We supply radio-controlled cars and small robots, and buy in the steering and joint servos. We want a metal-geared digital servo of our own that fits the chassis and arms our customers already have.

1. Torque on 6.8 V: 25 kg·cm (2.45 N·m) at stall, for now and then when a wheel jams. It must hold 0.8 N·m for long periods.
2. Speed and travel: 60° in 0.13 s unloaded at 6.8 V, and 270° of travel.
3. Electrical: 4.8 to 6.8 V from the receiver, commanded by pulses of 0.5 to 2.5 ms. It needs a three-wire lead of at least 250 mm, with a plug for 0.64 mm square pins at 2.54 mm pitch.
4. Chassis: a plate opening of 40.5 x 20.5 mm, into which the servo may be tilted, lead first. Four 4 mm screws stand on 49.5 x 10 mm, centred on the opening. The output axis lies 10 mm from the opening's middle, towards the lead.
5. Room: 60 mm overall length on the plate, 31 mm below its top face and 20 mm above it.
6. Arms: the standard 25-tooth spline, 5.9 mm across, with an M3 centre screw.
7. Environment: mud, dust and hose-down. IP66.
8. Mass: no more than 75 g with the lead.
9. Volume and cost: 200,000 a year, at a works cost under 9 euros.
10. Our works makes small gear drives and their housings. Our finest gear cutter is module 0.3, and our smallest reamer is 2 mm.

# The design

**What the arm asks of the motor**

1. *Load cases.* Stall is 2.45 N·m, seldom and briefly. The working load is 0.8 N·m, which is 32 N on a 25 mm arm. The opening leaves room for a body 40 x 20 mm, which takes a motor 17 mm across with 1.4 mm of wall beside its bore.

2. *Motor and ratio.* A brushed iron-core motor, 17 x 19 mm, turns at 21,500 rpm on 6.8 V. After losses in lead, fuse and bridge it gives 10.8 mN·m at stall. With 277:1 and four meshes at about 95% each, 10.8 mN·m x 277 x 0.82 = 2.45 N·m. Free speed is 21,500 / 277 = 77.5 rpm, or 465°/s. A coreless motor would start faster, but it costs more; the speed target may yet need it.

**Folding 277:1 into 20 mm of width**

3. *Four meshes.* Three would need about 6.5:1 each. With a 10-tooth pinion of module 0.5, the last wheel would then be some 33 mm across. Four meshes keep every wheel under 17.5 mm.

| Mesh | Teeth | Module | Wheel face, mm |
|---|---|---|---|
| Motor to first gear | 9 : 51 | 0.3 | 1 |
| First to second | 11 : 48 | 0.3 | 1.5 |
| Second to third | 10 : 34 | 0.4 | 2.3 |
| Third to output | 10 : 33 | 0.5 | 5 |

4. *Two pins for three gears.* The train goes from the motor to a centre pin, out to an end pin, and back to the centre pin. The end pin stands only 0.15 mm off the motor's axis, so the second wheel is a bell over a dome that houses the motor pinion. Both pins are 2 mm, our smallest reamed size. Overlapping wheels lie 0.4 mm apart, twice their 0.2 mm end play.

**Teeth that survive a jammed wheel**

5. *Last mesh.* At stall the output teeth carry 2,450 / 8.25 = 297 N. With all of it on one tip, the root bears 297 / (5 x 0.5 x 0.37) = about 320 MPa (0.37 is the tooth's form factor), against a brass yield near 360. At module 0.4, with 13 and 41 teeth on much the same centres, it would be about 400 MPa.

6. *Third wheel.* It carries 0.78 N·m: 115 N at 6.8 mm radius, and 115 / (2.3 x 0.4 x 0.37) = about 340 MPa. It is phosphor bronze.

7. *Pinions.* The three on the pins are case-hardened 16MnCr5, pressed into their wheels by knurled spigots. The motor pinion is C45 steel, as only 0.35 mm is left between its bore and tooth root. The first wheel turns at 3,790 rpm under little load, so it is light, hard-anodised aluminium.

**Holding the shafts in nylon**

8. *Output bearings.* Two 6 x 10 x 2.5 mm ball bearings carry the output gear, the lower one inside the gear to save height. At stall the lower takes about 270 N from the mesh, and up to 330 N if a 25 mm arm pulls the worst way. That is over the static rating of so small a bearing. A larger one would thin the gear's rim, but the brief asks for stalls, so this stays open until a larger bearing and its rim are worked out.

9. *Centre pin.* At stall its lower end takes about 165 N and its upper end, nearer the third wheel, about 250 N. On bare nylon the upper end would bear 250 / (2 x 2.2) = 57 MPa; a brass bush 4.5 mm across brings it to 25. The same bush serves the lower end. Between the lower bush and the third pinion the pin bends under 165 N x 3.4 mm / 0.785 mm³ = about 700 MPa, which hardened bearing steel bears.

10. *Gear deck.* One glass-filled nylon moulding holds the lower bearing's post, both pin feet and the motor's pilot, so one tool sets the lower centres. The end pin's foot stands on the dome, with five ribs at its base.

**Heat out, water out**

11. *Middle case.* Holding 0.8 N·m takes about 0.9 A. At 6.8 V / 4 A = 1.7 Ω that is 1.4 W in the winding. A 1.4 mm plastic wall round the motor would add roughly 8 K and keep the heat at one end. An aluminium band, bonded to the can, spreads it. In steel the band would weigh 35 g instead of 12, and break the mass limit. I extrude it: a die casting needs draft along a bore that must be machined anyway.

12. *Covers.* Both are PA6-GF30. The top one carries the tabs, 3 mm thick, with 4.5 mm openings.

13. *Seals.* Hard stops set both case joints to 0.5 mm, and a 0.7 mm silicone gasket fills each. One gasket fits both joints, which saves a tool. An O-ring of 0.8 mm cord seals the shaft in a 0.655 mm gap, an 18% squeeze. Rings lie under the screw heads, and a grommet grips each core of the lead.

**Knowing and driving the angle**

14. *Sensor.* A potentiometer under the output reads 330°, enough for 270°. Its blade is a push fit in the gear, so it has no lost motion. A magnetic sensor would wear less but cost more.

15. *Board and wires.* One board beside the motor carries the controller, regulator, resettable fuse and an H-bridge of four MOSFETs. Two wires go to the motor and three to the potentiometer; none crosses a moving joint. The potentiometer's wires loop round the capacitor, so the board can come out for service. The 22 AWG lead carries 1.3 A while the servo moves the working load, and 3.9 A for 2 s at most.

**Making, at 200,000 a year**

- Middle case: 6063 extruded, sawn, milled from both ends, anodised.
- Covers and deck: injection moulded. They need draft and even walls, mostly about 1.2 mm.
- Gaskets and grommet: press moulded in silicone and EPDM.
- Output gear: brass, cold headed near to shape to save bar, then turned, slotted, broached and hobbed.
- Other wheels, pinions and bushes: turned; the gears are hobbed. Each pinion spigot is just smaller than the tooth roots, so the hob runs out clear.
- Control board: FR4, placed and reflowed. Label: die-cut PET.
- Bought: motor, potentiometer, bearings, needle roller 2 x 15.8, dowel 2 x 8, O-rings, four 2 x 33 screws in A2 stainless steel, plug, tie.

**Assembly**

1. Press pinions into wheels, and the motor pinion on to its shaft.
2. Seat the deck in the middle case and press in its bush. Slide the first gear under the dome, lower it, and push in both pins.
3. Bond in the motor from below, its pilot in the deck.
4. Fit the second gear, then the output gear with its lower bearing. Push in the potentiometer, set to neutral, and bond it. Fit the third gear.
5. Put bush, greased shaft seal and bearing in the top cover, and close it on its gasket.
6. Fit the lower gasket, solder the wires to the board, and seat it with its lead and grommet. Add the bottom cover. Drive the four screws from below, and add the label.

For service the same four screws open both covers.

**Check against the brief**

- Stall torque 2.45 N·m: reached only cold, with no margin. A winding 50 K warmer has a fifth more resistance, which leaves about 2.1 N·m: missed. It needs a stronger motor; to be tested.
- Holding 0.8 N·m: winding rise estimated at 50 K; to be tested.
- Speed: 0.129 s per 60° at full speed. From rest, running up the 6 g rotor adds about 0.02 s, so 0.13 s is missed. The new motor must also start and run faster; to be tested.
- Travel: 270° met by gears and sensor. There is no end stop, so the controller limits it.
- Supply and pulses: to be tested; the controller's firmware is still to be written, including the stall cut-back that protects gears and plug.
- Lead: met, about 280 mm. Plug: met, 2.54 mm pitch for 0.64 mm pins.
- Chassis: the body, 40 x 20 mm, and the screw openings fit. The output axis lies 10 mm towards the lead: met. The grommet stands out 5.2 mm. Once it is through, the tilted body spans about 40.5 mm, the whole opening, so tilting is to be tested on the real plate, and the grommet set lower if it binds.
- Room: met, with 54.5 mm length, 28 mm below and 17.9 mm above.
- Spline and M3 thread: met, 25 teeth, 5.9 mm across.
- IP66: to be tested.
- Mass: design value 60 g; the pieces add up to about 64 g, and the lead adds about 4. That leaves 7 g of the 75 for the board's components, which aren't in the model yet; to be weighed.
- Cost: not costed; it must be, against 9 euros, before release. The iron-core motor, potentiometer, shared gasket and headed gear blank serve it.
- Cutter and reamer limits: met, module 0.3 and 2 mm; the motor pinion's 1.5 mm bore is drilled.

Weak spots, of which I accept only the last:

- Wheel roots come near yield at stall, and a jam at speed adds the rotor's blow. That blow has to be worked out, and the third and output wheels widened or made of stronger alloy to suit.
- With loose sockets, wide centres and 70 °C together, the second mesh may open by about 0.3 mm at stall and drive on its tips (estimate, to be tested). It needs a stiffer dome or tighter pin sockets.
- The screw holes leave 0.5 mm to the deck's edge, which is only clamped there.

Nor do I accept rust: black steel screws would rust in mud and hose-down, so the four case screws are A2 stainless steel. It is softer, so their driving torque has to be tested before release.

design.py (build123d, millimetres) builds the pieces and their assembly, and ends with product, the parts list, where each made piece names the folder of its shop programs. Its other words: bodies: what moves as one, the first standing still; joins: how the copies of a body hold; joints: a tree, each at 0 in the pose drawn; couples: gears, screws, belts and cables; cables: drawn only; order: each copy with the way it comes from, and how far; show: about six seconds of the product at work; part_of: the larger machine; in_place: wound, tied or threaded where it sits; yearly: how many are made in a year; spec: the ratings, loads, sizes and flows of such a product; drives: what moves each axis; tolerances: datums, sizes and fits that matter, by piece. Part 1 of 2:

FILE: design.py
"""Standard-size 25 kg cm digital servo: one output axis, driven by a brushed motor through four spur meshes."""

import functools
import math
from collections import namedtuple

from build123d import *


# ---------------------------------------------------------------- case
# The covers, the middle case and the deck share one origin: the middle of the case, on the floor.
CASE_L, CASE_W, CASE_R = 40, 20, 1.5
WALL, DRAFT, ROOT_R = 1.2, 0.6, 0.3  # ROOT_R rounds the inside corners of the mouldings
BASE_Z = 0.5  # the servo stands on its screw heads
BOTTOM_RIM_Z, BAND_LOW_Z, BAND_TOP_Z, TOP_RIM_Z = 7.8, 8.3, 27.5, 28
LIP_L, LIP_W, LIP_R, LIP_PLAY = 38.2, 18.2, 1, 0.05  # the lips that centre both covers
LIP_LOW_Z, DECK_TOP_Z = 7.2, 28.7
LIP_LEAD = 0.25  # lead-in on each lip
BAND_CHAMFER = 0.2  # the bright edge along both ends of the aluminium
GASKET_W, GASKET_T, GASKET_R = 0.8, 0.7, 0.3  # squeezed to the 0.5 of each joint, it spreads flush with the case
SCREW_X, SCREW_Y = 17.5, 7.5
SCREW_D, SCREW_L, SCREW_HEAD_D, SCREW_HEAD_H = 2, 33, 3.8, 1.66  # pan head screw for plastics
SCREW_HOLE_D, PILOT_D, PILOT_END_Z, SCREW_BOSS_R = 2.2, 1.6, 36, 2
SCREW_RING, RING_SEAT_D, RING_SEAT_H = (2, 0.5), 3.2, 0.4
SCREWS = [(x, y) for x in (-SCREW_X, SCREW_X) for y in (-SCREW_Y, SCREW_Y)]

# ---------------------------------------------------------------- gear train
# The backlash is taken off the teeth: off the steel pinion in the two loaded meshes, and off the first wheel with room for its anodising.
Teeth = namedtuple("Teeth", "count module shift backlash")
MOTOR_PINION, FIRST_WHEEL = Teeth(9, 0.3, 0.4, 0), Teeth(51, 0.3, -0.4, 0.08)
FIRST_PINION, SECOND_WHEEL = Teeth(11, 0.3, 0.4, 0.02), Teeth(48, 0.3, -0.4, 0.03)
SECOND_PINION, THIRD_WHEEL = Teeth(10, 0.4, 0.3, 0.04), Teeth(34, 0.4, -0.2, 0)  # this mesh and the next are sized for stall
THIRD_PINION, OUTPUT_WHEEL = Teeth(10, 0.5, 0.3, 0.04), Teeth(33, 0.5, -0.1, 0)
PRESSURE_ANGLE, ROOT_FILLET = 20, 0.25  # the fillet that the hob leaves, in modules
OUTPUT_X = -10
CENTRE_X = OUTPUT_X + 10.85
END_X, MOTOR_X = CENTRE_X + 8.85, CENTRE_X + 9
TRAVEL = 270

PIN_D = 2  # the end pin too, as no reamer is smaller
CENTRE_PIN_L, CENTRE_PIN_END, CENTRE_PIN_ROOM = 15.8, 0.3, 0.2  # DIN 5402 needle roller, which is never over length
END_PIN_L, END_PIN_END, END_PIN_ROOM = 8, 0.2, 0.5  # ISO 8734 dowel, up to 0.25 over length
CENTRE_PIN_Z, END_PIN_Z = 23.4, 31
PIN_BORE_D, BUSH_BORE_D, BORE_LEAD = PIN_D + 0.02, PIN_D + 0.01, 0.2  # reamed, in the pinions and in the bushes
END_BORE_D = PIN_D + 0.03  # in the second pinion, whose dowel is oversize (m6) and whose wheel closes the bore a little
BUSH_D, BUSH_H, BUSH_LEAD = 4.5, 2.2, 0.15  # knurled; one at each end of the centre pin
PRESS = 0.04  # of each pinion's knurled spigot in its wheel
PLASTIC_PRESS, PIN_PRESS = 0.05, 0.01  # of the upper bearing and the bushes, and of the end pin, in their moulded seats
EDGE, TOOTH_LEAD = 0.1, 0.25  # edge break on turned pieces, and the chamfer on teeth that slide into mesh

# The stack, with each gear resting at the bottom of its play: wheels that overlap lie twice that play apart
END_PLAY, GEAR_GAP = 0.2, 0.4
THRUST = 0.1  # each spigot stands this far out of its wheel, and takes the end thrust
FIRST_FACE, SECOND_FACE, THIRD_FACE, OUTPUT_FACE = 1, 1.5, 2.3, 5
FIRST_BORE, SECOND_BORE, THIRD_BORE = 2.74, 3.18, 4
FIRST_Z = CENTRE_PIN_Z + BUSH_H + THRUST
SECOND_Z = FIRST_Z + FIRST_FACE + GEAR_GAP
OUTPUT_Z = SECOND_Z + SECOND_FACE + GEAR_GAP
THIRD_Z = OUTPUT_Z + OUTPUT_FACE + GEAR_GAP
BUSH_Z = THIRD_Z + THIRD_FACE + THRUST + END_PLAY
UPPER_BEARING_Z = HANGER_Z = THIRD_Z + THIRD_FACE + GEAR_GAP  # the top cover's bosses hang down to here
BELL_D, BELL_H, BELL_HOLLOW_D, BELL_ROOF = 10.4, THIRD_Z - GEAR_GAP - SECOND_Z, 8.6, 1.4
FIRST_PINION_FACE, THIRD_PINION_FACE = OUTPUT_Z - FIRST_Z - FIRST_FACE, THIRD_Z - OUTPUT_Z
SECOND_PINION_FACE = HANGER_Z - END_PLAY - SECOND_Z - BELL_H
MOTOR_PINION_Z, MOTOR_PINION_FACE, MOTOR_KNURL = 25, 2.5, 0.08  # the crests of the shaft's knurl cut into the pinion's drilled bore

BEARING_D, BEARING_OD, BEARING_W, BEARING_PRESS = 6, 10, 2.5, 0.01  # MR106; only the outer rings are pressed
JOURNAL_D, POST_D = BEARING_D - 0.01, BEARING_D - 0.02  # they slide in the upper and the lower bearing
SHOULDER_D, RELIEF_D, RELIEF_H = 7, 8.8, 0.2  # each shoulder touches one ring only
SPLINE_TOP_Z = 45.9
SPLINE_TEETH, SPLINE_D, SPLINE_ROOT_D, SPLINE_L, SPLINE_CHAMFER = 25, 5.9, 5.25, 4.9, 0.6  # 25T servo spline, with vees of 90 degrees
RUN_OUT_D, RUN_OUT_W = 5.2, 0.5  # the groove in which the spline's broach runs out
ARM_SCREW_D, ARM_SCREW_PITCH, ARM_THREAD_L, ARM_DRILL_L, ARM_SINK_D = 3, 0.5, 6, 7.5, 3.6  # M3, for the arm's screw
SLOT_L, SLOT_W, SLOT_H, SLOT_LEAD = 5, 1.5, 2.2, 0.3  # drives the potentiometer; its depth and lead-in
BLADE_PRESS, BLADE_LEAD = 0.03, 0.4  # the potentiometer's blade is a push fit in the slot, so it has no lost motion
SHAFT_RING, SEAL_D, SEAL_H = (5.8, 0.8), 7.3, 0.95
SEAL_MOUTH_Z, SEAL_LEAD, SEAL_LEAD_ANGLE, SEAL_LEAD_R = 0.1, 0.3, 20, 0.1  # the gland's lead-in with rounded edges, after ISO 3601-2

# ---------------------------------------------------------------- top cover
SHOULDER_Z, SHOULDER_LOW_Z, SHOULDER_FAR_Z = 39.9, 36.5, 37.2
CREASE_X, FALL_X = -13.6, -3.5  # the shoulder is level between these
PAD_Z, PAD_FOOT_Z, PAD_R = 40.3, 36, 0.9
PAD_FOOT, PAD_TOP = (-19.3, 19, 18.9), (-19, 16.1, 17.5)  # from x, to x, width
BOSS_Z, BOSS_D, BOSS_LEAN, SHAFT_HOLE_D = 41, 12.2, 35, 6.2
GROOVE_X, GROOVE_W, GROOVE_H, GROOVE_R = 3.4, 0.8, 0.3, 3.3
BLEND, BOSS_BLEND = 0.3, 0.8
TAB_L, TAB_W, TAB_T, TAB_R = 54.5, 18.6, 3, 1.8
MOUNT_X, MOUNT_Y, MOUNT_D, MOUNT_SLOT = 49.5, 10, 4.5, 2.3  # standard servo mount
RIB_W, RIB_H, RIB_L = 1.6, 1.8, 6.2
ROOM_L, ROOM_W, ROOM_R, EAVES_Z, CEILING_Z = 37.85, 17.85, 0.8, 35.2, 38.9
CEILING = (-12.3, 14.8, 15.2)  # from x, to x, width
GEAR_ROOM_R, SOCKET_D, WEB = 8.85, 4.4, 0.9
REBATE_PLAY, CRUSH_L, CRUSH_SQUEEZE, CRUSH_X, CRUSH_Y = 0.1, 2.4, 0.02, 13, 4.5  # crush ribs centre the cover on the deck's lip
LABEL_X, LABEL_L, LABEL_W, LABEL_T, LABEL_R = 9.8, 10.8, 16, 0.1, 0.6

# ---------------------------------------------------------------- middle case and deck
CORE_HALF, CORE_MOTOR_R = 8.4, 8.35  # as extruded
SEAT_HALF, DECK_HALF, MOTOR_SEAT_R = 8.55, 8.75, 8.6  # machined for the board, the deck, and the motor with its glue line
CORNER_BOSS_R, CORNER_BLEND = 2.1, 1.6
HORN_X, HORN_Y, DIE_R = 2, 5.8, 0.4  # the horns wrap the motor
LEDGE_XS, LEDGE_W, LEDGE_Y = (-12, -2.5), 1.2, 7.5  # the board lies against these ribs
DECK_SEAT_Z, BOARD_SEAT_X = 24.1, 2.3
DECK_LOW_Z, DECK_FLOOR_Z, TRAY_HALF, WELL_R = 24.2, 25.4, 7.6, 8.05
POST_TOP_Z, POST_BORE_D = 31.4, 3.3
POST_FOOT_D, POST_FLAT, POST_RIBS = 7.4, 2.75, 5  # ribs brace the post's foot, and its flat clears the first wheel
DOME_TOP_Z, DOME_ROOF_Z, DOME_DRAFT, DOME_HOLLOW_D, WINDOW_X = 31.6, 30.2, 3, 4.1, MOTOR_X - 0.9
DOME_FOOT_D, DOME_RIBS, DOME_RIB_Z = 7.9, 5, SECOND_Z - GEAR_GAP  # the dome's wall and its ribs keep the end pin upright at stall
COLLAR_D, COLLAR_Z = 4, SECOND_Z + BELL_H - BELL_ROOF - THRUST
PILOT_RING_D, PILOT_PLAY = 8.8, 0.02  # the motor's pilot is a snug fit, and sets the first mesh
POT_WALL_L, POT_WALL_T, POT_WALL_H, POT_GLUE = 7, 1, 3, 0.1  # the potentiometer is bonded between three walls
PIP_X, PIP_D, PIP_Z = CENTRE_X - BUSH_D / 2, 1.6, DECK_LOW_Z - POT_WALL_H  # the deck is gated on a pip, clear of the motor

# ---------------------------------------------------------------- bottom cover and grommet
BASE_R, NOTCH_R, NOTCH_ROOF = 0.5, 2.3, 1
CROSS_L, CROSS_H = 12, 0.3  # ribs under the motor
POST_L, POST_Y = 1.4, (7.2, 8.35)  # the posts that keep the board in its seat
LEAD_Z, CORE_D, CORE_PITCH = 6, 1.4, 1.45
NECK_SQUEEZE, CORE_WAY_D = 0.15, 1.3  # the notch squeezes the grommet, which seals and grips each core
NOSE_L, NOSE_TIP, NOSE_ROOT = 4, (6, 2.7), (6.6, 3.3)  # width, height
GROMMET_R = 0.25  # rounds the nose and the flange
FLANGE_T, FLANGE_W, FLANGE_H, NECK_W, NECK_LOW_Z, INNER_FLANGE_T = 1.2, 7.3, 3.9, 5.8, 4.6, 0.8

# ---------------------------------------------------------------- electrics
MOTOR_D, MOTOR_L, MOTOR_FACE_Z, MOTOR_SHAFT_D = 17, 19, 22.7, 1.5
MOTOR_PILOT_D, MOTOR_PILOT_H, MOTOR_TAIL_D, MOTOR_TAIL_H, MOTOR_TAG_Y, MOTOR_TAG_H = 6.4, 1.2, 5, 1.3, 5.8, 1.5
POT_W, POT_H, POT_PIP, POT_COLLAR_D, POT_COLLAR_H, POT_SHAFT_D = 11, 4.5, 0.3, 4, 2, 3
POT_TAG_X, POT_TAG_PITCH, POT_TAG_DROP = 6.8, 2.8, 3
BOARD_Z, BOARD_T, BOARD_PLAY, BOARD_MOTOR_R = 10.4, 1, 0.15, 9
LEAD_PADS = [(-15.3, y) for y in (-2.2, 0, 2.2)]  # pulse, supply, ground
POT_PADS = [(x, 6.5) for x in (-10, -11.8, -13.6)]  # 3.3 V, wiper, ground
MOTOR_PADS = [(0.2, y) for y in (-6.5, 6.5)]
MOTOR_WIRE_D, POT_WIRE_D = 1.1, 0.9
CAPACITOR_AT, SLACK_R, SLACK_Z = (-11.1, -1), 5.2, 17.2  # the potentiometer's wires lie round the capacitor, so the board can come out
SOCKET_L, SOCKET_W, SOCKET_T, SOCKET_PITCH, SOCKET_BACK_L = 14, 7.9, 2.6, 2.54, 4.6  # JR servo socket, for 0.64 square pins
CONTACT_W, CONTACT_FROM, CONTACT_TO, WINDOW_FROM, WINDOW_TO = 1.6, 2, 13, 8, 10.2
SOCKET_AT = Location((-39.4, 3.6, 14.5), (114, 12, 18))
TIE_AT = Location((-78.4, 3.8, 14.5), (-24, 4, 0))
TIE_W, TIE_T, TIE_WIRE_D, TIE_TAIL_L, TIE_ROOM = 2.8, 0.4, 0.7, 4, (5.4, 8)
# The orange core, from the grommet to the socket: x, y, z and the twist of the flat lead.
LEAD_RUN = [
    (-28.4, -1.2, 6.9, 0), (-40.7, -0.7, 8, 8), (-46.1, -0.3, 8.9, 8), (-65.9, 0.5, 10.5, 16), (-77.3, 1.4, 12.6, 22),
    (-95.2, 1.8, 13.3, 26), (-103.1, 2.9, 15.9, 22), (-105.8, 4.6, 19.7, 18), (-102.7, 6.2, 23.2, 24), (-96.1, 6.6, 24.1, 36),
    (-86.6, 5.1, 20.9, 36), (-76.6, 3.4, 17.1, 24), (-68.9, 3.2, 16.5, 32), (-61.3, 4, 18.4, 48), (-55.4, 4.4, 19.1, 52),
    (-50.3, 4.5, 19.5, 52), (-46.9, 4.5, 19.4, 52), (-44.9, 3.5, 17.2, 44), (-47.4, 2.5, 15, 32), (-55.5, 1.8, 13.4, 20),
    (-66.4, 2, 13.8, 18), (-76.8, 2.8, 15.6, 22), (-87.2, 4.7, 19.9, 36), (-95.3, 6.1, 23, 36), (-100.9, 5.9, 22.5, 28),
    (-103.2, 4.9, 20.3, 20), (-101.1, 3.4, 17.1, 22), (-94.1, 2.4, 14.9, 26), (-77, 2.1, 14.2, 22), (-62.8, 1, 11.6, 16), (-51.7, 1.2, 12, 20),
]

UP = (Align.CENTER, Align.CENTER, Align.MIN)
DOWN = (Align.CENTER, Align.CENTER, Align.MAX)


# ================================================================ outlines
def level(z):
    return Plane.XY.offset(z)


def edges_at(shape, z):
    return [edge for edge in shape.edges() if abs(edge.bounding_box().min.Z - z) + edge.bounding_box().size.Z < 0.01]


def polar(r, angle):
    return r * math.cos(angle), r * math.sin(angle)


def tip_d(teeth):
    return teeth.module * (teeth.count + 2 + 2 * teeth.shift)


def root_d(teeth):
    return teeth.module * (teeth.count - 2.5 + 2 * teeth.shift)


def tooth_gaps(teeth):
    """The gaps of an involute gear that has a tooth on +x."""
    pressure = math.radians(PRESSURE_ANGLE)
    pitch_r = teeth.module * teeth.count / 2
    base_r, root_r, out_r = pitch_r * math.cos(pressure), root_d(teeth) / 2, tip_d(teeth) / 2 + teeth.module / 10
    width = teeth.module * (math.pi / 2 - 2 * teeth.shift * math.tan(pressure)) + teeth.backlash

    def angle(r, side, less=0):
        roll = math.acos(min(base_r / r, 1))
        half = width / (2 * pitch_r) + math.tan(roll) - roll - math.tan(pressure) + pressure
        return math.pi / teeth.count + side * (half - less / r)

    def flank(r, side):
        return polar(r, angle(r, side))

    blend = ROOT_FILLET * teeth.module
    foot_r = root_r + blend
    start_r, toes = max(foot_r, base_r), {side: angle(foot_r, side, 1.2 * blend) for side in (-1, 1)}
    with BuildSketch(mode=Mode.PRIVATE) as gap:
        with BuildLine():
            for side, toe in toes.items():
                ThreePointArc(flank(start_r, side), flank((start_r + out_r) / 2, side), flank(out_r, side))
                if start_r > foot_r:
                    Line(flank(foot_r, side), flank(start_r, side))
                TangentArc(polar(root_r, toe), flank(foot_r, side), tangent=polar(side, toe + math.pi / 2))
            RadiusArc(flank(out_r, 1), flank(out_r, -1), out_r)
            RadiusArc(polar(root_r, toes[1]), polar(root_r, toes[-1]), root_r)
        make_face()
    with BuildSketch(mode=Mode.PRIVATE) as gaps:
        with PolarLocations(0, teeth.count):
            add(gap.sketch)
    return gaps.sketch


def cut_teeth(teeth, z, face):
    extrude(tooth_gaps(teeth).moved(Location((0, 0, z))), face, dir=(0, 0, 1), mode=Mode.SUBTRACT)


def turned(*points):
    """Half of a turned piece's section, from its corners (diameter, z)."""
    with BuildSketch(Plane.XZ, mode=Mode.PRIVATE) as section:
        Polygon(*[(d / 2, z) for d, z in points], align=None)
    return section.sketch


def slab(z, x0, x1, width, radius):
    with BuildSketch(level(z), mode=Mode.PRIVATE) as outline:
        with Locations(((x0 + x1) / 2, 0)):
            RectangleRounded(x1 - x0, width, radius)
    return outline.sketch


def room_outline(half, end_x=None):
    """The room in the middle case: it dodges the two screws at the lead's end, and ends round the motor or square at end_x."""
    boss_r, blend = CORNER_BOSS_R + SEAT_HALF - half, CORNER_BLEND - SEAT_HALF + half
    screw, wall_x = Vector(-SCREW_X, SCREW_Y), OUTPUT_X - half
    along = math.sqrt((boss_r + blend) ** 2 - (SCREW_Y - half + blend) ** 2)
    side, end = Vector(screw.X + along, half - blend), Vector(wall_x + blend, screw.Y - along)
    on_side, on_end = (screw + (centre - screw).normalized() * boss_r for centre in (side, end))
    with BuildSketch(mode=Mode.PRIVATE) as outline:
        with BuildLine():
            Line((wall_x, 0), (wall_x, end.Y))
            RadiusArc((wall_x, end.Y), on_end, blend)
            RadiusArc(on_end, on_side, -boss_r)
            RadiusArc(on_side, (side.X, half), blend)
            if end_x is None:
                Line((side.X, half), (MOTOR_X, half))
                RadiusArc((MOTOR_X, half), (MOTOR_X + half, 0), half)
            else:
                FilletPolyline((side.X, half), (end_x, half), (end_x, 0), radius=blend)
            mirror(about=Plane.XZ)
        make_face()
    return outline.sketch


def corner_blocks(radius):
    """A block in each corner of the case, rounded about its screw."""
    reach = CASE_W / 4
    with BuildSketch(mode=Mode.PRIVATE) as blocks:
        with GridLocations(2 * (SCREW_X + reach), 2 * (SCREW_Y + reach), 2, 2):
            RectangleRounded(2 * (reach + radius), 2 * (reach + radius), radius)
    return blocks.sketch


# ================================================================ top cover
def cover_pad():
    """The raised pad with the conical boss round the spline."""
    rise, lift = (SHOULDER_Z - SHOULDER_LOW_Z) / (CREASE_X + CASE_L / 2), PAD_Z - SHOULDER_Z
    with BuildPart(mode=Mode.PRIVATE) as pad:
        loft([slab(PAD_FOOT_Z, *PAD_FOOT, PAD_R), slab(PAD_Z, *PAD_TOP, PAD_R)], ruled=True)
        split(bisect_by=Plane((CREASE_X, 0, SHOULDER_Z + lift), z_dir=(-rise, 0, 1)), keep=Keep.BOTTOM)
        tops = [face for face in pad.faces() if face.normal_at().Z > 0.8]
        fillet([edge for face in tops for edge in face.edges()], BLEND)
        drop = BOSS_Z - SHOULDER_FAR_Z
        with Locations((OUTPUT_X, 0, BOSS_Z)):
            Cone(BOSS_D / 2 + drop * math.tan(math.radians(BOSS_LEAN)), BOSS_D / 2, drop, align=DOWN, rotation=(0, 0, 180))
        cones = pad.faces().filter_by(GeomType.CONE)
        fillet([edge for face in cones for edge in face.edges() if edge.length > 1 and edge.geom_type != GeomType.LINE and edge.center().Z < BOSS_Z - 0.01], BOSS_BLEND)
        fillet(pad.faces().sort_by(Axis.Z)[-1].edges(), BLEND)
    return pad.part


@functools.cache
def top_cover_skin():
    with BuildPart(mode=Mode.PRIVATE) as skin:
        extrude(slab(TOP_RIM_Z, -CASE_L / 2, CASE_L / 2, CASE_W, CASE_R), PAD_Z - TOP_RIM_Z, taper=DRAFT)
        with BuildSketch(Plane.XZ):
            Polygon((-CASE_L / 2, TOP_RIM_Z), (CASE_L / 2, TOP_RIM_Z), (CASE_L / 2, SHOULDER_FAR_Z), (FALL_X, SHOULDER_Z),
                    (CREASE_X, SHOULDER_Z), (-CASE_L / 2, SHOULDER_LOW_Z), align=None)
        extrude(amount=CASE_W, both=True, mode=Mode.INTERSECT)
        fillet([edge for edge in skin.edges() if edge.bounding_box().min.Z > TOP_RIM_Z + 1], BLEND)
        add(cover_pad())
        with BuildSketch(level(PAD_Z - GROOVE_H)):
            for inset, mode in ((0, Mode.ADD), (GROOVE_W, Mode.SUBTRACT)):
                with BuildSketch(mode=mode):
                    with Locations((GROOVE_X, 0)):
                        Circle(GROOVE_R - inset)
                    with Locations((GROOVE_X - GROOVE_W + inset, 0)):
                        Rectangle(CASE_L, CASE_W, align=(Align.MIN, Align.CENTER))
        extrude(amount=1, mode=Mode.SUBTRACT)
        add(mounting_tabs())
        roots = [edge for edge in edges_at(skin, TOP_RIM_Z + TAB_T) if edge.geom_type == GeomType.LINE and edge.bounding_box().size.X < 0.01]
        fillet([edge for edge in roots if abs(edge.center().X) < CASE_L / 2], BLEND)
    return skin.part


def mounting_tabs():
    tab_top = TOP_RIM_Z + TAB_T
    with BuildPart(mode=Mode.PRIVATE) as tabs:
        extrude(slab(TOP_RIM_Z, -TAB_L / 2, TAB_L / 2, TAB_W, TAB_R), TAB_T, taper=1)
        fillet(tabs.faces().sort_by(Axis.Z)[-1].edges(), BLEND)
        with BuildSketch(level(TOP_RIM_Z)):
            with GridLocations(MOUNT_X, MOUNT_Y, 2, 2):
                Circle(MOUNT_D / 2)
            with GridLocations(MOUNT_X + MOUNT_D, MOUNT_Y, 2, 2):
                Rectangle(MOUNT_D, MOUNT_SLOT)
        extrude(amount=TAB_T, mode=Mode.SUBTRACT)
        fillet([edge for edge in edges_at(tabs, tab_top) if edge.geom_type == GeomType.CIRCLE and abs(edge.radius - MOUNT_D / 2) < 0.01], BLEND - EDGE)
        with BuildSketch(Plane.XZ):
            toe, heel = CASE_L / 2 + RIB_L, CASE_L / 2 - BLEND
            Polygon((-toe, tab_top), (toe, tab_top), (toe, tab_top + BLEND), (heel, tab_top + RIB_H),
                    (-heel, tab_top + RIB_H), (-toe, tab_top + BLEND), align=None)
        extrude(amount=RIB_W / 2, both=True)
        crests = [edge for edge in tabs.edges() if edge.bounding_box().min.Z > tab_top + BLEND / 2 and abs(edge.center().Y) > RIB_W / 4]
        fillet(crests, BLEND - EDGE)
    return tabs.part


def seal_gland():
    """The room over the upper bearing, whose shoulder is at z = 0: a relief, the lead-in, and the bore that squeezes the shaft seal."""
    mouth_d, land_z = SEAL_D + 2 * SEAL_LEAD * math.tan(math.radians(SEAL_LEAD_ANGLE)), SEAL_MOUTH_Z + SEAL_LEAD
    with BuildPart(mode=Mode.PRIVATE) as gland:
        revolve(turned((0, 0), (RELIEF_D, 0), (RELIEF_D, SEAL_MOUTH_Z), (mouth_d, SEAL_MOUTH_Z), (SEAL_D, land_z), (SEAL_D, SEAL_H), (0, SEAL_H)), Axis.Z)
        fillet(gland.faces().filter_by(GeomType.CONE).edges().filter_by(GeomType.CIRCLE), SEAL_LEAD_R)
    return gland.part


@functools.cache
def top_cover_room():
    """All that is hollow in the top cover: the gear room, less its bosses and webs, with their seats."""
    shrink = 2 * (EAVES_Z - DECK_TOP_Z) * math.tan(math.radians(DRAFT))
    with BuildPart(mode=Mode.PRIVATE) as room:
        loft([slab(DECK_TOP_Z, -ROOM_L / 2, ROOM_L / 2, ROOM_W, ROOM_R),
              slab(EAVES_Z, (shrink - ROOM_L) / 2, (ROOM_L - shrink) / 2, ROOM_W - shrink, ROOM_R),
              slab(CEILING_Z, *CEILING, ROOM_R)], ruled=True)
        with BuildPart(mode=Mode.SUBTRACT):  # screw bosses, hollowed for the output wheel
            extrude(corner_blocks(SCREW_BOSS_R).moved(Location((0, 0, DECK_TOP_Z))), CEILING_Z - DECK_TOP_Z, taper=-DRAFT)
            with Locations((OUTPUT_X, 0, DECK_TOP_Z)):
                Cone(GEAR_ROOM_R + shrink / 2, GEAR_ROOM_R - shrink / 4, CEILING_Z - DECK_TOP_Z, align=UP, mode=Mode.SUBTRACT)
        with BuildSketch(level(HANGER_Z)):  # bearing boss, pin bosses and the webs that tie them
            for x, d in ((OUTPUT_X, BEARING_OD + 2 * WALL), (CENTRE_X, BUSH_D + 2 * WALL), (END_X, SOCKET_D)):
                with Locations((x, 0)):
                    Circle(d / 2)
                    Rectangle(WEB, CASE_W)
            Rectangle(CASE_L, WEB)
        extrude(amount=CEILING_Z - HANGER_Z, mode=Mode.SUBTRACT)
        fillet(edges_at(room, CEILING_Z), ROOT_R)
        with BuildSketch(level(TOP_RIM_Z)):  # the rebate for the deck's lip, with its crush ribs
            RectangleRounded(LIP_L + 2 * REBATE_PLAY, LIP_W + 2 * REBATE_PLAY, LIP_R + REBATE_PLAY)
            with GridLocations(CRUSH_X, LIP_W + WEB - 2 * CRUSH_SQUEEZE, 3, 2):
                SlotOverall(CRUSH_L, WEB, mode=Mode.SUBTRACT)
            with GridLocations(LIP_L + WEB - 2 * CRUSH_SQUEEZE, 2 * CRUSH_Y, 2, 2):
                SlotOverall(CRUSH_L, WEB, rotation=90, mode=Mode.SUBTRACT)
        extrude(amount=DECK_TOP_Z - TOP_RIM_Z)
        with Locations(*[(x, y, DECK_TOP_Z) for x, y in SCREWS]):
            Cylinder(PILOT_D / 2, PILOT_END_Z - DECK_TOP_Z, align=UP)
        seat_z = UPPER_BEARING_Z + BEARING_W
        for x, lead, steps in (
                (OUTPUT_X, BLEND, [(BEARING_OD - PLASTIC_PRESS, seat_z), (SHAFT_HOLE_D, BOSS_Z)]),
                (CENTRE_X, BLEND, [(BUSH_D - PLASTIC_PRESS, BUSH_Z + BUSH_H), (PIN_D + 2 * EDGE, CENTRE_PIN_Z + CENTRE_PIN_L + CENTRE_PIN_ROOM)]),
                (END_X, BORE_LEAD, [(PIN_D - PIN_PRESS, END_PIN_Z + END_PIN_L + END_PIN_ROOM)])):
            with Locations((x, 0, HANGER_Z)):
                Cone(steps[0][0] / 2 + lead, steps[0][0] / 2, lead, align=UP)
                for d, top in steps:
                    Cylinder(d / 2, top - HANGER_Z, align=UP)
        with Locations((OUTPUT_X, 0, seat_z)):
            add(seal_gland())
    return room.part


def make_top_cover():
    with BuildPart() as cover:
        add(top_cover_skin())
        add(top_cover_room(), mode=Mode.SUBTRACT)
    return cover.part


def make_label():
    with BuildPart() as label:
        extrude(slab(0, -LABEL_L / 2, LABEL_L / 2, LABEL_W, LABEL_R), LABEL_T)
    return label.part


# ================================================================ middle case, deck, gaskets
def case_profile():
    """The extruded section: horns wrap the motor, and ribs back the board."""
    with BuildSketch(mode=Mode.PRIVATE) as profile:
        RectangleRounded(CASE_L, CASE_W, CASE_R)
        with BuildSketch(mode=Mode.SUBTRACT):
            add(room_outline(CORE_HALF))
            with Locations((HORN_X, 0)):
                Rectangle(CASE_L, CASE_W, align=(Align.MIN, Align.CENTER), mode=Mode.SUBTRACT)
                Rectangle(MOTOR_D / 2, 2 * HORN_Y)
            with Locations((MOTOR_X, 0)):
                Circle(CORE_MOTOR_R)
        with Locations(*[(x, side * (LEDGE_Y + LEDGE_W)) for x in LEDGE_XS for side in (-1, 1)]):
            RectangleRounded(LEDGE_W, 2 * LEDGE_W, DIE_R)
        fillet([v for v in profile.vertices() if LEDGE_XS[0] - LEDGE_W < v.X < MOTOR_X / 2 and min(abs(abs(v.Y) - y) for y in (CORE_HALF, HORN_Y)) < 0.01], DIE_R)
    return profile.sketch


def make_middle_case():
    with BuildPart() as case:
        extrude(case_profile().moved(Location((0, 0, LIP_LOW_Z))), BAND_TOP_Z - LIP_LOW_Z)
        with BuildSketch(level(LIP_LOW_Z)):  # lip for the bottom cover
            Rectangle(2 * CASE_L, 2 * CASE_W)
            RectangleRounded(LIP_L, LIP_W, LIP_R, mode=Mode.SUBTRACT)
        extrude(amount=BAND_LOW_Z - LIP_LOW_Z, mode=Mode.SUBTRACT)
        chamfer(case.faces().sort_by(Axis.Z)[0].outer_wire().edges(), LIP_LEAD)
        chamfer([edge for face in case.faces().filter_by(Axis.Z).sort_by(Axis.Z)[1:] for edge in face.outer_wire().edges()], BAND_CHAMFER)
        with BuildSketch(level(DECK_SEAT_Z)):
            add(room_outline(DECK_HALF))
        extrude(amount=BAND_TOP_Z - DECK_SEAT_Z, mode=Mode.SUBTRACT)
        with BuildSketch(level(LIP_LOW_Z)):
            add(room_outline(SEAT_HALF, BOARD_SEAT_X))
        extrude(amount=BOARD_Z + BOARD_T - LIP_LOW_Z, mode=Mode.SUBTRACT)
        with Locations((MOTOR_X, 0, BAND_TOP_Z)):
            Hole(MOTOR_SEAT_R)
        with Locations(*[(x, y, BAND_TOP_Z) for x, y in SCREWS]):
            Hole(SCREW_HOLE_D / 2)
    return case.part


def dome(top_z):
    """The dome over the motor pinion, which carries the end pin; lower down it is the motor's pilot bore."""
    with BuildPart(mode=Mode.PRIVATE) as body:
        with Locations((MOTOR_X, 0, MOTOR_FACE_Z)):
            Cylinder((MOTOR_PILOT_D + PILOT_PLAY) / 2, DECK_FLOOR_Z - MOTOR_FACE_Z, align=UP)
        extrude(body.faces().sort_by(Axis.Z)[-1], top_z - DECK_FLOOR_Z, taper=DOME_DRAFT)
    return body.part


def dome_hollow():
    """The motor's pilot bore, the room for its pinion, and the window through which the first wheel reaches it."""
    with BuildPart(mode=Mode.PRIVATE) as hollow:
        add(dome(DOME_ROOF_Z))
        with Locations((WINDOW_X, 0, DECK_LOW_Z)):
            Box(CASE_W, CASE_W, CASE_W, align=(Align.MIN, Align.CENTER, Align.MIN), mode=Mode.SUBTRACT)
        with Locations((MOTOR_X, 0, DECK_LOW_Z)):
            Cone(DOME_HOLLOW_D / 2 + EDGE, DOME_HOLLOW_D / 2, DOME_ROOF_Z - DECK_LOW_Z, align=UP)
        with Locations((MOTOR_X, 0, MOTOR_FACE_Z)):
            pilot_r = (MOTOR_PILOT_D + PILOT_PLAY) / 2
            Cone(pilot_r + BLEND, pilot_r, BLEND, align=UP)
    return hollow.part


def post_bore():
    """The way of the potentiometer's collar and shaft through the bearing post."""
    with BuildPart(mode=Mode.PRIVATE) as bore:
        with Locations((OUTPUT_X, 0, DECK_LOW_Z)):
            Cylinder(POT_COLLAR_D / 2 + POT_GLUE, POT_COLLAR_H, align=UP)
            Cone(POST_BORE_D / 2 + EDGE, POST_BORE_D / 2, POST_TOP_Z - DECK_LOW_Z, align=UP)
    return bore.part


def post_pockets():
    """The pockets between the ribs that brace the bearing post."""
    with BuildSketch(mode=Mode.PRIVATE) as pockets:
        add(room_outline(TRAY_HALF, CENTRE_X))
        with Locations((CENTRE_X, 0)):
            Circle(WELL_R + WEB, mode=Mode.SUBTRACT)
        with Locations((OUTPUT_X, 0)):
            Circle(POST_FOOT_D / 2, mode=Mode.SUBTRACT)
            with PolarLocations(CASE_W / 2, POST_RIBS, 90, 180, endpoint=True):
                Rectangle(CASE_W, WALL, mode=Mode.SUBTRACT)
        offset(amount=-BASE_R)
        offset(amount=BASE_R)
    return pockets.sketch


def make_gear_deck():
    with BuildPart() as deck:
        extrude(slab(BAND_TOP_Z, -LIP_L / 2, LIP_L / 2, LIP_W, LIP_R), DECK_TOP_Z - BAND_TOP_Z)
        with BuildSketch(level(DECK_LOW_Z)):
            add(room_outline(DECK_HALF - LIP_PLAY))
        extrude(amount=BAND_TOP_Z - DECK_LOW_Z)
        chamfer(edges_at(deck, DECK_LOW_Z) + edges_at(deck, DECK_TOP_Z), LIP_LEAD)
        with BuildSketch(level(DECK_FLOOR_Z)):  # the well of the first wheel, and the tray round the dome
            with Locations(((CENTRE_X + MOTOR_X) / 2, 0)):
                SlotCenterToCenter(MOTOR_X - CENTRE_X, 2 * TRAY_HALF)
            with Locations((CENTRE_X, 0)):
                Circle(WELL_R)
        extrude(amount=DECK_TOP_Z - DECK_FLOOR_Z, mode=Mode.SUBTRACT)
        fillet(edges_at(deck, DECK_FLOOR_Z), ROOT_R)
        extrude(post_pockets().moved(Location((0, 0, DECK_TOP_Z))), DECK_TOP_Z - DECK_FLOOR_Z, dir=(0, 0, -1), mode=Mode.SUBTRACT)
        with Locations(*[(x, y, DECK_TOP_Z) for x, y in SCREWS]):
            Hole(SCREW_HOLE_D / 2)
        with BuildPart() as post:  # the lower bearing's shoulder and post
            with Locations((OUTPUT_X, 0, DECK_TOP_Z)):
                Cylinder(SHOULDER_D / 2, OUTPUT_Z - DECK_TOP_Z, align=UP)
                Cylinder(POST_D / 2, POST_TOP_Z - DECK_TOP_Z, align=UP)
            chamfer(edges_at(post, POST_TOP_Z), BLEND)
            split(bisect_by=Plane.YZ.offset(OUTPUT_X + POST_FLAT), keep=Keep.BOTTOM)
        with BuildSketch(level(MOTOR_FACE_Z)):  # motor pilot ring and the boss of the lower bush
            with Locations((MOTOR_X, 0)):
                Circle(PILOT_RING_D / 2)
            with Locations((CENTRE_X, 0)):
                Circle(BUSH_D / 2 + WALL)
                Rectangle(MOTOR_X - CENTRE_X, WEB, align=(Align.MIN, Align.CENTER))
                Rectangle(WEB, POT_W)
        extrude(amount=DECK_LOW_Z - MOTOR_FACE_Z)
        with BuildSketch(level(DECK_LOW_Z)):  # the potentiometer's walls
            with Locations((OUTPUT_X, 0)):
                with PolarLocations((POT_W + POT_WALL_T) / 2 + POT_GLUE, 3, 90, 270):
                    Rectangle(POT_WALL_T, POT_WALL_L)
        extrude(amount=-POT_WALL_H)
        chamfer(edges_at(deck, DECK_LOW_Z - POT_WALL_H), LIP_LEAD)
        underside = deck.faces().filter_by(Axis.Z).group_by(Axis.Z)[2][0]
        fillet([edge for wire in underside.inner_wires() for edge in wire.edges()], ROOT_R)
        with Locations((PIP_X, 0, PIP_Z)):
            Cylinder(PIP_D / 2, MOTOR_FACE_Z - PIP_Z, align=UP)
        add(dome(DOME_TOP_Z))
        with BuildSketch(level(DECK_FLOOR_Z)):  # the dome's wall, open towards the first wheel
            with Locations((MOTOR_X, 0)):
                Circle(DOME_FOOT_D / 2)
            split(bisect_by=Plane.YZ.offset(WINDOW_X))
        extrude(amount=DOME_TOP_Z - DECK_FLOOR_Z, taper=DOME_DRAFT)
        with BuildSketch(level(DECK_FLOOR_Z)):  # ribs under the second wheel tie it to the tray's wall
            with Locations((MOTOR_X, 0)):
                with PolarLocations(0, DOME_RIBS, -90, 180, endpoint=True):
                    Rectangle(TRAY_HALF + ROOT_R, WALL, align=(Align.MIN, Align.CENTER))
        extrude(amount=DOME_RIB_Z - DECK_FLOOR_Z)
        with Locations((END_X, 0, DOME_TOP_Z)):
            Cylinder(COLLAR_D / 2, COLLAR_Z - DOME_TOP_Z, align=UP)
        add([dome_hollow(), post_bore()], mode=Mode.SUBTRACT)
        for x, low_z, top_z, d in ((CENTRE_X, CENTRE_PIN_Z, DECK_FLOOR_Z, BUSH_D - PLASTIC_PRESS), (END_X, END_PIN_Z, COLLAR_Z, PIN_D - PIN_PRESS)):
            with Locations((x, 0, top_z)):
                Cylinder(d / 2, top_z - low_z, align=DOWN, mode=Mode.SUBTRACT)
                Cone(d / 2, d / 2 + BORE_LEAD, BORE_LEAD, align=DOWN, mode=Mode.SUBTRACT)
    return deck.part


def make_case_gasket():
    with BuildPart() as gasket:
        with BuildSketch():
            RectangleRounded(LIP_L + 2 * GASKET_W, LIP_W + 2 * GASKET_W, CASE_R)
            RectangleRounded(LIP_L, LIP_W, LIP_R, mode=Mode.SUBTRACT)
        extrude(amount=GASKET_T / 2, both=True)
        fillet(gasket.edges().filter_by(Plane.XY), GASKET_R)
    return gasket.part


# ================================================================ bottom cover and grommet
@functools.cache
def bottom_cover_skin():
    with BuildPart(mode=Mode.PRIVATE) as skin:
        extrude(slab(BOTTOM_RIM_Z, -CASE_L / 2, CASE_L / 2, CASE_W, CASE_R), BASE_Z - BOTTOM_RIM_Z, taper=1)
        fillet(skin.faces().sort_by(Axis.Z)[0].edges(), BASE_R)
        extrude(corner_blocks(NOTCH_R), SCREW_HEAD_H, mode=Mode.SUBTRACT)
        with Locations(*[(x, y, SCREW_HEAD_H) for x, y in SCREWS]):
            Cylinder(RING_SEAT_D / 2, RING_SEAT_H, align=UP, mode=Mode.SUBTRACT)
    return skin.part


def make_bottom_cover():
    floor_z = BASE_Z + WALL
    with BuildPart() as cover:
        add(bottom_cover_skin())
        with BuildPart(mode=Mode.SUBTRACT) as room:
            extrude(slab(LIP_LOW_Z, WALL - CASE_L / 2, CASE_L / 2 - WALL, CASE_W - 2 * WALL, ROOM_R), floor_z - LIP_LOW_Z, taper=1)
            extrude(corner_blocks(SCREW_BOSS_R - 2 * EDGE).moved(Location((0, 0, LIP_LOW_Z))), floor_z - LIP_LOW_Z, taper=-1, mode=Mode.SUBTRACT)
            extrude(corner_blocks(NOTCH_R + NOTCH_ROOF), SCREW_HEAD_H + NOTCH_ROOF, mode=Mode.SUBTRACT)
            fillet(edges_at(room, floor_z), ROOT_R)
            extrude(slab(LIP_LOW_Z, -LIP_L / 2 - LIP_PLAY, LIP_L / 2 + LIP_PLAY, LIP_W + 2 * LIP_PLAY, LIP_R + LIP_PLAY), BOTTOM_RIM_Z - LIP_LOW_Z)
        with Locations((MOTOR_X, 0, floor_z)):
            Box(CROSS_L, WEB, CROSS_H, align=UP)
            Box(WEB, CROSS_L / 2, CROSS_H, align=UP)
        for top_z, outer_y, length in ((BOARD_Z - BOARD_PLAY, POST_Y[1], POST_L), (LIP_LOW_Z - BLEND, LIP_W / 2, WEB)):  # posts under the board, tied to the wall
            with BuildSketch(level(top_z)):
                with Locations(*[(x, side * (POST_Y[0] + outer_y) / 2) for x in LEDGE_XS for side in (-1, 1)]):
                    Rectangle(length, outer_y - POST_Y[0])
            extrude(amount=floor_z - top_z, taper=-DRAFT)
        with Locations(*[(x, y, LIP_LOW_Z) for x, y in SCREWS]):
            Hole(SCREW_HOLE_D / 2)
        extrude(neck_outline(BOTTOM_RIM_Z).moved(Location((-CASE_L / 2, 0, 0))), 2 * WALL, both=True, mode=Mode.SUBTRACT)
    return cover.part


def neck_outline(top_z, over=0):
    """The grommet's neck, and the notch that takes it: its sides lean by three degrees."""
    low, high = NECK_W / 2 + over, NECK_W / 2 + over + (top_z - NECK_LOW_Z) * math.tan(math.radians(3))
    with BuildSketch(Plane.YZ, mode=Mode.PRIVATE) as outline:
        Polygon((-low, NECK_LOW_Z - over), (low, NECK_LOW_Z - over), (high, top_z + over), (-high, top_z + over), align=None)
    return outline.sketch

def make_grommet():
    """Its origin is on the floor, under the case's end face."""
    rim, inside = (CASE_L - LIP_L) / 2 - LIP_PLAY, WALL + EDGE / 2
    with BuildPart() as grommet:
        for x, size in ((-FLANGE_T - NOSE_L, NOSE_TIP), (-FLANGE_T, NOSE_ROOT)):
            with BuildSketch(Plane.YZ.offset(x)):
                with Locations((0, LEAD_Z)):
                    RectangleRounded(*size, BASE_R)
        loft(ruled=True)
        with BuildSketch(Plane.YZ):
            with Locations((0, LEAD_Z)):
                RectangleRounded(FLANGE_W, FLANGE_H, BASE_R)
        extrude(amount=-FLANGE_T)
        fillet(grommet.faces().filter_by(Axis.X).sort_by(Axis.X)[1].outer_wire().edges(), GROMMET_R)
        fillet(grommet.faces().sort_by(Axis.X)[0].edges(), GROMMET_R)
        extrude(neck_outline(BOTTOM_RIM_Z, NECK_SQUEEZE), rim)
        extrude(neck_outline(LIP_LOW_Z, NECK_SQUEEZE), inside)
        with BuildSketch(Plane.YZ.offset(inside)):
            with Locations((0, LIP_LOW_Z)):
                Rectangle(FLANGE_W, LIP_LOW_Z - LEAD_Z + FLANGE_H / 2, align=(Align.CENTER, Align.MAX))
        extrude(amount=INNER_FLANGE_T)
        extrude(lead_way(), 2 * NOSE_L, both=True, mode=Mode.SUBTRACT)
    return grommet.part


def lead_way():
    with BuildSketch(Plane.YZ, mode=Mode.PRIVATE) as way:
        with Locations((0, LEAD_Z)):
            Rectangle(2 * CORE_PITCH, CORE_WAY_D / 3)
            with GridLocations(CORE_PITCH, 0, 3, 1):
                Circle(CORE_WAY_D / 2)
    return way.sketch


# ================================================================ gears
def wheel(teeth, bore_d, face, both_ends=True):
    """A toothed disc; its bore has a lead-in on top, or at both ends."""
    with BuildPart() as gear:
        Cylinder(tip_d(teeth) / 2, face, align=UP)
        Hole(bore_d / 2)
        mouths = gear.edges().filter_by(GeomType.CIRCLE).group_by(SortBy.RADIUS)[0].sort_by(Axis.Z)
        chamfer(mouths if both_ends else mouths[-1], EDGE)
        cut_teeth(teeth, 0, face)
    return gear.part


def pinion(teeth, face, wheel_bore, wheel_width, bore_d=PIN_BORE_D):
    """A steel pinion that runs on a pin: teeth above z = 0, and below it the knurled spigot that is pressed into its wheel."""
    spigot_d, end, outer_d = wheel_bore + PRESS, -wheel_width - THRUST, tip_d(teeth)
    with BuildPart() as gear:
        revolve(turned((bore_d, end + EDGE), (bore_d + 2 * EDGE, end), (spigot_d - 2 * EDGE, end), (spigot_d, end + EDGE), (spigot_d, 0),
                       (outer_d, 0), (outer_d, face - TOOTH_LEAD), (outer_d - 2 * TOOTH_LEAD, face),
                       (bore_d + 2 * BORE_LEAD, face), (bore_d, face - BORE_LEAD)), Axis.Z)
        cut_teeth(teeth, 0, face)
    return gear.part


def make_motor_pinion():
    return wheel(MOTOR_PINION, MOTOR_SHAFT_D, MOTOR_PINION_FACE)


def make_first_wheel():
    return wheel(FIRST_WHEEL, FIRST_BORE, FIRST_FACE, both_ends=False)


def make_first_pinion():
    return pinion(FIRST_PINION, FIRST_PINION_FACE, FIRST_BORE, FIRST_FACE)


def make_second_wheel():
    """A bell, whose hollow covers the dome of the deck."""
    roof_z, outer_d = BELL_H - BELL_ROOF, tip_d(SECOND_WHEEL)
    with BuildPart() as gear:
        revolve(turned((BELL_HOLLOW_D, 0), (outer_d, 0), (outer_d, SECOND_FACE), (BELL_D, SECOND_FACE), (BELL_D, BELL_H - BLEND),
                       (BELL_D - 2 * BLEND, BELL_H), (SECOND_BORE + 2 * EDGE, BELL_H), (SECOND_BORE, BELL_H - EDGE),
                       (SECOND_BORE, roof_z), (BELL_HOLLOW_D, roof_z)), Axis.Z)
        cut_teeth(SECOND_WHEEL, 0, SECOND_FACE)
    return gear.part


def make_second_pinion():
    return pinion(SECOND_PINION, SECOND_PINION_FACE, SECOND_BORE, BELL_ROOF, END_BORE_D)


def make_third_wheel():
    return wheel(THIRD_WHEEL, THIRD_BORE, THIRD_FACE)


def make_third_pinion():
    return pinion(THIRD_PINION, THIRD_PINION_FACE, THIRD_BORE, THIRD_FACE)


def spline_vee(k=0):
    """The corners of vee k of the 25T servo spline: rim, root, rim."""
    depth, turn = (SPLINE_D - SPLINE_ROOT_D) / 2, 360 * k / SPLINE_TEETH
    return [Vector(x, y).rotate(Axis.Z, turn) for x, y in ((SPLINE_D / 2, -depth), (SPLINE_ROOT_D / 2, 0), (SPLINE_D / 2, depth))]


def make_output_gear():
    """Wheel, bearing journal and spline in one; the lower bearing lies in its recess."""
    top, shoulder = SPLINE_TOP_Z - OUTPUT_Z, UPPER_BEARING_Z - END_PLAY - OUTPUT_Z
    journal_z = top - SPLINE_L - RUN_OUT_W
    floor, outer_d, spline_z, seat_d = BEARING_W + RELIEF_H, tip_d(OUTPUT_WHEEL), top - SPLINE_L, BEARING_OD - BEARING_PRESS
    with BuildPart() as gear:
        revolve(turned((0, floor), (RELIEF_D, floor), (RELIEF_D, BEARING_W), (seat_d, BEARING_W), (seat_d, BLEND), (seat_d + 2 * BLEND, 0),
                       (outer_d - 2 * TOOTH_LEAD, 0), (outer_d, TOOTH_LEAD), (outer_d, OUTPUT_FACE),
                       (SHOULDER_D, OUTPUT_FACE), (SHOULDER_D, shoulder), (JOURNAL_D, shoulder), (JOURNAL_D, journal_z - EDGE),
                       (JOURNAL_D - 2 * EDGE, journal_z), (RUN_OUT_D, journal_z), (RUN_OUT_D, spline_z), (SPLINE_D, spline_z),
                       (SPLINE_D, top - SPLINE_CHAMFER), (SPLINE_D - 2 * SPLINE_CHAMFER, top), (0, top)), Axis.Z)
        cut_teeth(OUTPUT_WHEEL, 0, OUTPUT_FACE)
        with BuildSketch(level(spline_z)):
            with PolarLocations(0, SPLINE_TEETH):
                Polygon(*spline_vee()[::-1], align=None)
        extrude(amount=SPLINE_L, mode=Mode.SUBTRACT)
        with Locations((0, 0, top)):
            CounterSinkHole(ARM_SCREW_D / 2, ARM_SINK_D / 2, ARM_THREAD_L, 90)
            Hole((ARM_SCREW_D - ARM_SCREW_PITCH) / 2, ARM_DRILL_L)
        with BuildSketch(level(floor)):
            SlotOverall(SLOT_L, SLOT_W)
        extrude(amount=SLOT_H, mode=Mode.SUBTRACT)
        chamfer([edge for edge in edges_at(gear, floor) if edge.length < SLOT_L], SLOT_LEAD)
    return gear.part


def make_pin_bush():
    with BuildPart() as bush:
        revolve(turned((BUSH_BORE_D + 2 * BUSH_LEAD, 0), (BUSH_D, 0), (BUSH_D, BUSH_H - BLEND), (BUSH_D - 2 * BLEND, BUSH_H),
                       (BUSH_BORE_D, BUSH_H), (BUSH_BORE_D, BUSH_LEAD)), Axis.Z)
    return bush.part


def make_control_board():
    with BuildPart() as board:
        extrude(board_outline(), BOARD_T)
    return board.part


def board_outline():
    with BuildSketch(mode=Mode.PRIVATE) as outline:
        add(room_outline(SEAT_HALF - BOARD_PLAY, BOARD_SEAT_X - BOARD_PLAY))
        with Locations((MOTOR_X, 0)):
            Circle(BOARD_MOTOR_R, mode=Mode.SUBTRACT)
    return outline.sketch


# ================================================================ bought parts
def make_pin(length, end):
    with BuildPart() as pin:
        Cylinder(PIN_D / 2, length, align=UP)
        chamfer(pin.edges().filter_by(GeomType.CIRCLE), end)
    return pin.part


def make_o_ring(bore, cord):
    with BuildPart() as ring:
        Torus((bore + cord) / 2, cord / 2)
    return ring.part


def make_case_screw():
    tip, skirt, recess_w, recess_t, recess_h = 1.6, 0.8, 2.2, 0.5, 1
    with BuildPart() as screw:
        revolve(turned((0, -SCREW_L), (0.4, -SCREW_L), (SCREW_D, tip - SCREW_L), (SCREW_D, 0), (SCREW_HEAD_D, 0),
                       (SCREW_HEAD_D, SCREW_HEAD_H), (0, SCREW_HEAD_H)), Axis.Z)
        fillet(screw.faces().sort_by(Axis.Z)[-1].edges(), SCREW_HEAD_H - skirt)
        with BuildSketch(level(SCREW_HEAD_H)):
            Rectangle(recess_w, recess_t)
            Rectangle(recess_t, recess_w)
        extrude(amount=-recess_h, mode=Mode.SUBTRACT)
    return screw.part


def make_bearing_rings():
    """Inner ring, and outer ring with the balls."""
    ring_t, ball_d, balls, pitch_r = 0.6, 1.2, 10, (BEARING_D + BEARING_OD) / 4
    with BuildPart() as inner:
        Cylinder(BEARING_D / 2 + ring_t, BEARING_W, align=UP)
        Cylinder(BEARING_D / 2, BEARING_W, align=UP, mode=Mode.SUBTRACT)
        chamfer(inner.edges().filter_by(GeomType.CIRCLE), EDGE)
        with Locations((0, 0, BEARING_W / 2)):
            Torus(pitch_r, ball_d / 2 + 0.02, mode=Mode.SUBTRACT)
    with BuildPart() as outer:
        Cylinder(BEARING_OD / 2, BEARING_W, align=UP)
        Cylinder(BEARING_OD / 2 - ring_t, BEARING_W, align=UP, mode=Mode.SUBTRACT)
        chamfer(outer.edges().filter_by(GeomType.CIRCLE), EDGE)
        with Locations((0, 0, BEARING_W / 2)):
            with PolarLocations(pitch_r, balls, 18):
                Sphere(ball_d / 2)
    return inner.part, outer.part


def make_motor():
    """Can with its magnets and tags, and the three-pole rotor; the front face is at z = 0."""
    armature_d, armature_l, gap, end_t, slot_w, core_r = 12, 12, 0.3, 2, 1.6, 2.2
    with BuildPart() as can:
        Cylinder(MOTOR_D / 2, MOTOR_L, align=DOWN)
        Cylinder(MOTOR_PILOT_D / 2, MOTOR_PILOT_H, align=UP)
        with Locations((0, 0, -MOTOR_L)):
            Cylinder(MOTOR_TAIL_D / 2, MOTOR_TAIL_H, align=DOWN)
        fillet(can.edges().filter_by(GeomType.CIRCLE).group_by(Axis.Z)[0], BASE_R)
        with Locations((0, 0, -MOTOR_L)):
            with GridLocations(0, 2 * MOTOR_TAG_Y, 1, 2):
                Box(1.6, 0.3, MOTOR_TAG_H, align=DOWN)
            with PolarLocations(MOTOR_D / 2, 4):
                Box(1, 2.4, 1.6, align=UP, mode=Mode.SUBTRACT)
        with Locations((0, 0, -end_t)):
            Cylinder(armature_d / 2 + gap, MOTOR_L - 2 * end_t, align=DOWN, mode=Mode.SUBTRACT)
        with Locations((0, 0, -MOTOR_L)):
            Cylinder(MOTOR_SHAFT_D / 2 + 0.02, 2 * MOTOR_L, align=UP, mode=Mode.SUBTRACT)
    with BuildPart() as rotor:
        with BuildSketch(level(-end_t - gap)):
            Circle(armature_d / 2)
            with PolarLocations(core_r, 3):
                Rectangle(armature_d, slot_w, align=(Align.MIN, Align.CENTER), mode=Mode.SUBTRACT)
        extrude(amount=-armature_l)
        with Locations((0, 0, -end_t - gap)):
            Cylinder(core_r - gap, MOTOR_L - 2 * end_t - 2 * gap, align=DOWN)
        with Locations((0, 0, 0.05 - MOTOR_L)):
            Cylinder(MOTOR_SHAFT_D / 2, MOTOR_L + MOTOR_PINION_Z - MOTOR_FACE_Z - 0.05, align=UP)
        with Locations((0, 0, MOTOR_PINION_Z - MOTOR_FACE_Z)):
            Cylinder((MOTOR_SHAFT_D + MOTOR_KNURL) / 2, MOTOR_PINION_FACE, align=UP)
        chamfer(rotor.faces().sort_by(Axis.Z)[-1].edges(), BORE_LEAD)
    return can.part, rotor.part


def make_potentiometer():
    """Body with three tags, and the shaft with its blade; the four pips that bear on the deck end at z = 0."""
    blade_z = OUTPUT_Z + BEARING_W - DECK_LOW_Z
    with BuildPart() as body:
        extrude(slab(-POT_PIP, -POT_W / 2, POT_W / 2, POT_W, ROOM_R), -POT_H)
        with GridLocations(POT_W - 2.6, POT_W - 2.6, 2, 2):
            Cylinder(0.8, POT_PIP, align=DOWN)
        with Locations((0, 0, -POT_PIP)):
            Cylinder(POT_COLLAR_D / 2, POT_COLLAR_H, align=UP)
        with Locations(*[(POT_TAG_X, k * POT_TAG_PITCH, -1) for k in (-1, 0, 1)]):
            Box(POT_W / 4, 1.2, 0.3, align=(Align.MAX, Align.CENTER, Align.MAX))
            Box(0.3, 1.2, POT_TAG_DROP - 1, align=DOWN)
        with Locations((0, 0, 1 - POT_H)):
            Cylinder(POT_SHAFT_D / 2 + 0.02, 2 * POT_H, align=UP, mode=Mode.SUBTRACT)
    with BuildPart() as shaft:
        with Locations((0, 0, 1.05 - POT_H)):
            Cylinder(POT_SHAFT_D / 2, POT_H - 1.05 + blade_z + SLOT_H, align=UP)
        with Locations(*[(0, side * (SLOT_W + BLADE_PRESS + POT_SHAFT_D) / 2, blade_z) for side in (-1, 1)]):
            Box(POT_W, POT_SHAFT_D, POT_W, align=UP, mode=Mode.SUBTRACT)
        chamfer(shaft.faces().sort_by(Axis.Z)[-1].edges().filter_by(GeomType.LINE), BLADE_LEAD)
    return body.part, shaft.part


def make_socket_housing():
    """The lead enters at x = 0; the latches are on the +z face."""
    step, slit, latch_l, mouth = 0.25, 0.25, 2.6, 1.8
    with BuildPart() as housing:
        Box(SOCKET_L, SOCKET_W - step, SOCKET_T, align=(Align.MIN, Align.CENTER, Align.CENTER))
        chamfer(housing.edges().filter_by(Axis.X).group_by(Axis.Z)[0], 0.5)
        Box(SOCKET_BACK_L, SOCKET_W + step, SOCKET_T, align=(Align.MIN, Align.CENTER, Align.CENTER))
        Box(CONTACT_FROM, 2 * SOCKET_PITCH + mouth, mouth, align=(Align.MIN, Align.CENTER, Align.CENTER), mode=Mode.SUBTRACT)
        with Locations((WINDOW_FROM, 0, CONTACT_W / 2)):  # one window runs across the three latches
            Box(WINDOW_TO - WINDOW_FROM, 2 * SOCKET_PITCH + CONTACT_W, SOCKET_T, align=(Align.MIN, Align.CENTER, Align.MIN), mode=Mode.SUBTRACT)
        for y in (-SOCKET_PITCH, 0, SOCKET_PITCH):
            with Locations((0, y, 0)):
                Box(CONTACT_TO, CONTACT_W, CONTACT_W, align=(Align.MIN, Align.CENTER, Align.CENTER), mode=Mode.SUBTRACT)
                Box(SOCKET_L, 1, 1, align=(Align.MIN, Align.CENTER, Align.CENTER), mode=Mode.SUBTRACT)
            with BuildSketch():
                with Locations((WINDOW_FROM, y)):
                    Rectangle(WINDOW_TO - WINDOW_FROM, CONTACT_W, align=(Align.MIN, Align.CENTER))
                    with GridLocations(0, CONTACT_W - slit, 1, 2):
                        Rectangle(2 * latch_l, slit)
            extrude(amount=SOCKET_T, mode=Mode.SUBTRACT)
    return housing.part


def make_socket_contact():
    with BuildPart() as contact:
        with BuildSketch(Plane.YZ.offset(CONTACT_FROM)):
            Rectangle(CONTACT_W, CONTACT_W)
        extrude(amount=CONTACT_TO - CONTACT_FROM)
        with BuildSketch(Plane.YZ.offset(CONTACT_TO)):
            Rectangle(0.64, 0.64)
        extrude(amount=-6, mode=Mode.SUBTRACT)
        with Locations((WINDOW_FROM, 0, CONTACT_W / 2)):  # the lance that the latch holds
            Box(1.2, 1.2, 0.35, align=(Align.MIN, Align.CENTER, Align.MIN))
    return contact.part


def make_twist_tie():
    """A turn of strip, with a wire along its middle, round the four strands; its ends are twisted together at the back."""
    width, height = TIE_ROOM
    with BuildPart() as tie:
        for across, thickness in ((TIE_W, TIE_T), (TIE_WIRE_D, TIE_WIRE_D)):
            with BuildSketch(Plane.YZ):
                RectangleRounded(width + 2 * thickness, height + 2 * thickness, width / 2.5 + thickness)
                RectangleRounded(width, height, width / 2.5, mode=Mode.SUBTRACT)
            extrude(amount=across / 2, both=True)
        for k in range(5):
            with BuildSketch(Plane.ZX.offset(width / 2 + TIE_T / 2 + k * TIE_TAIL_L / 4)):
                with Locations((0, -k * TIE_T)):
                    Ellipse(TIE_WIRE_D, 0.4 * TIE_W, rotation=45 * k)
        loft()
    return tie.part


# ================================================================ wiring
def point(at, heading):
    return ["case", [round(v, 2) for v in at], [round(v, 3) for v in Vector(heading).normalized()]]


def bends(run):
    """The points between the ends of a smooth run."""
    return [point(b, (c - b).normalized() * (b - a).length + (b - a).normalized() * (c - b).length) for a, b, c in zip(run, run[1:], run[2:])]
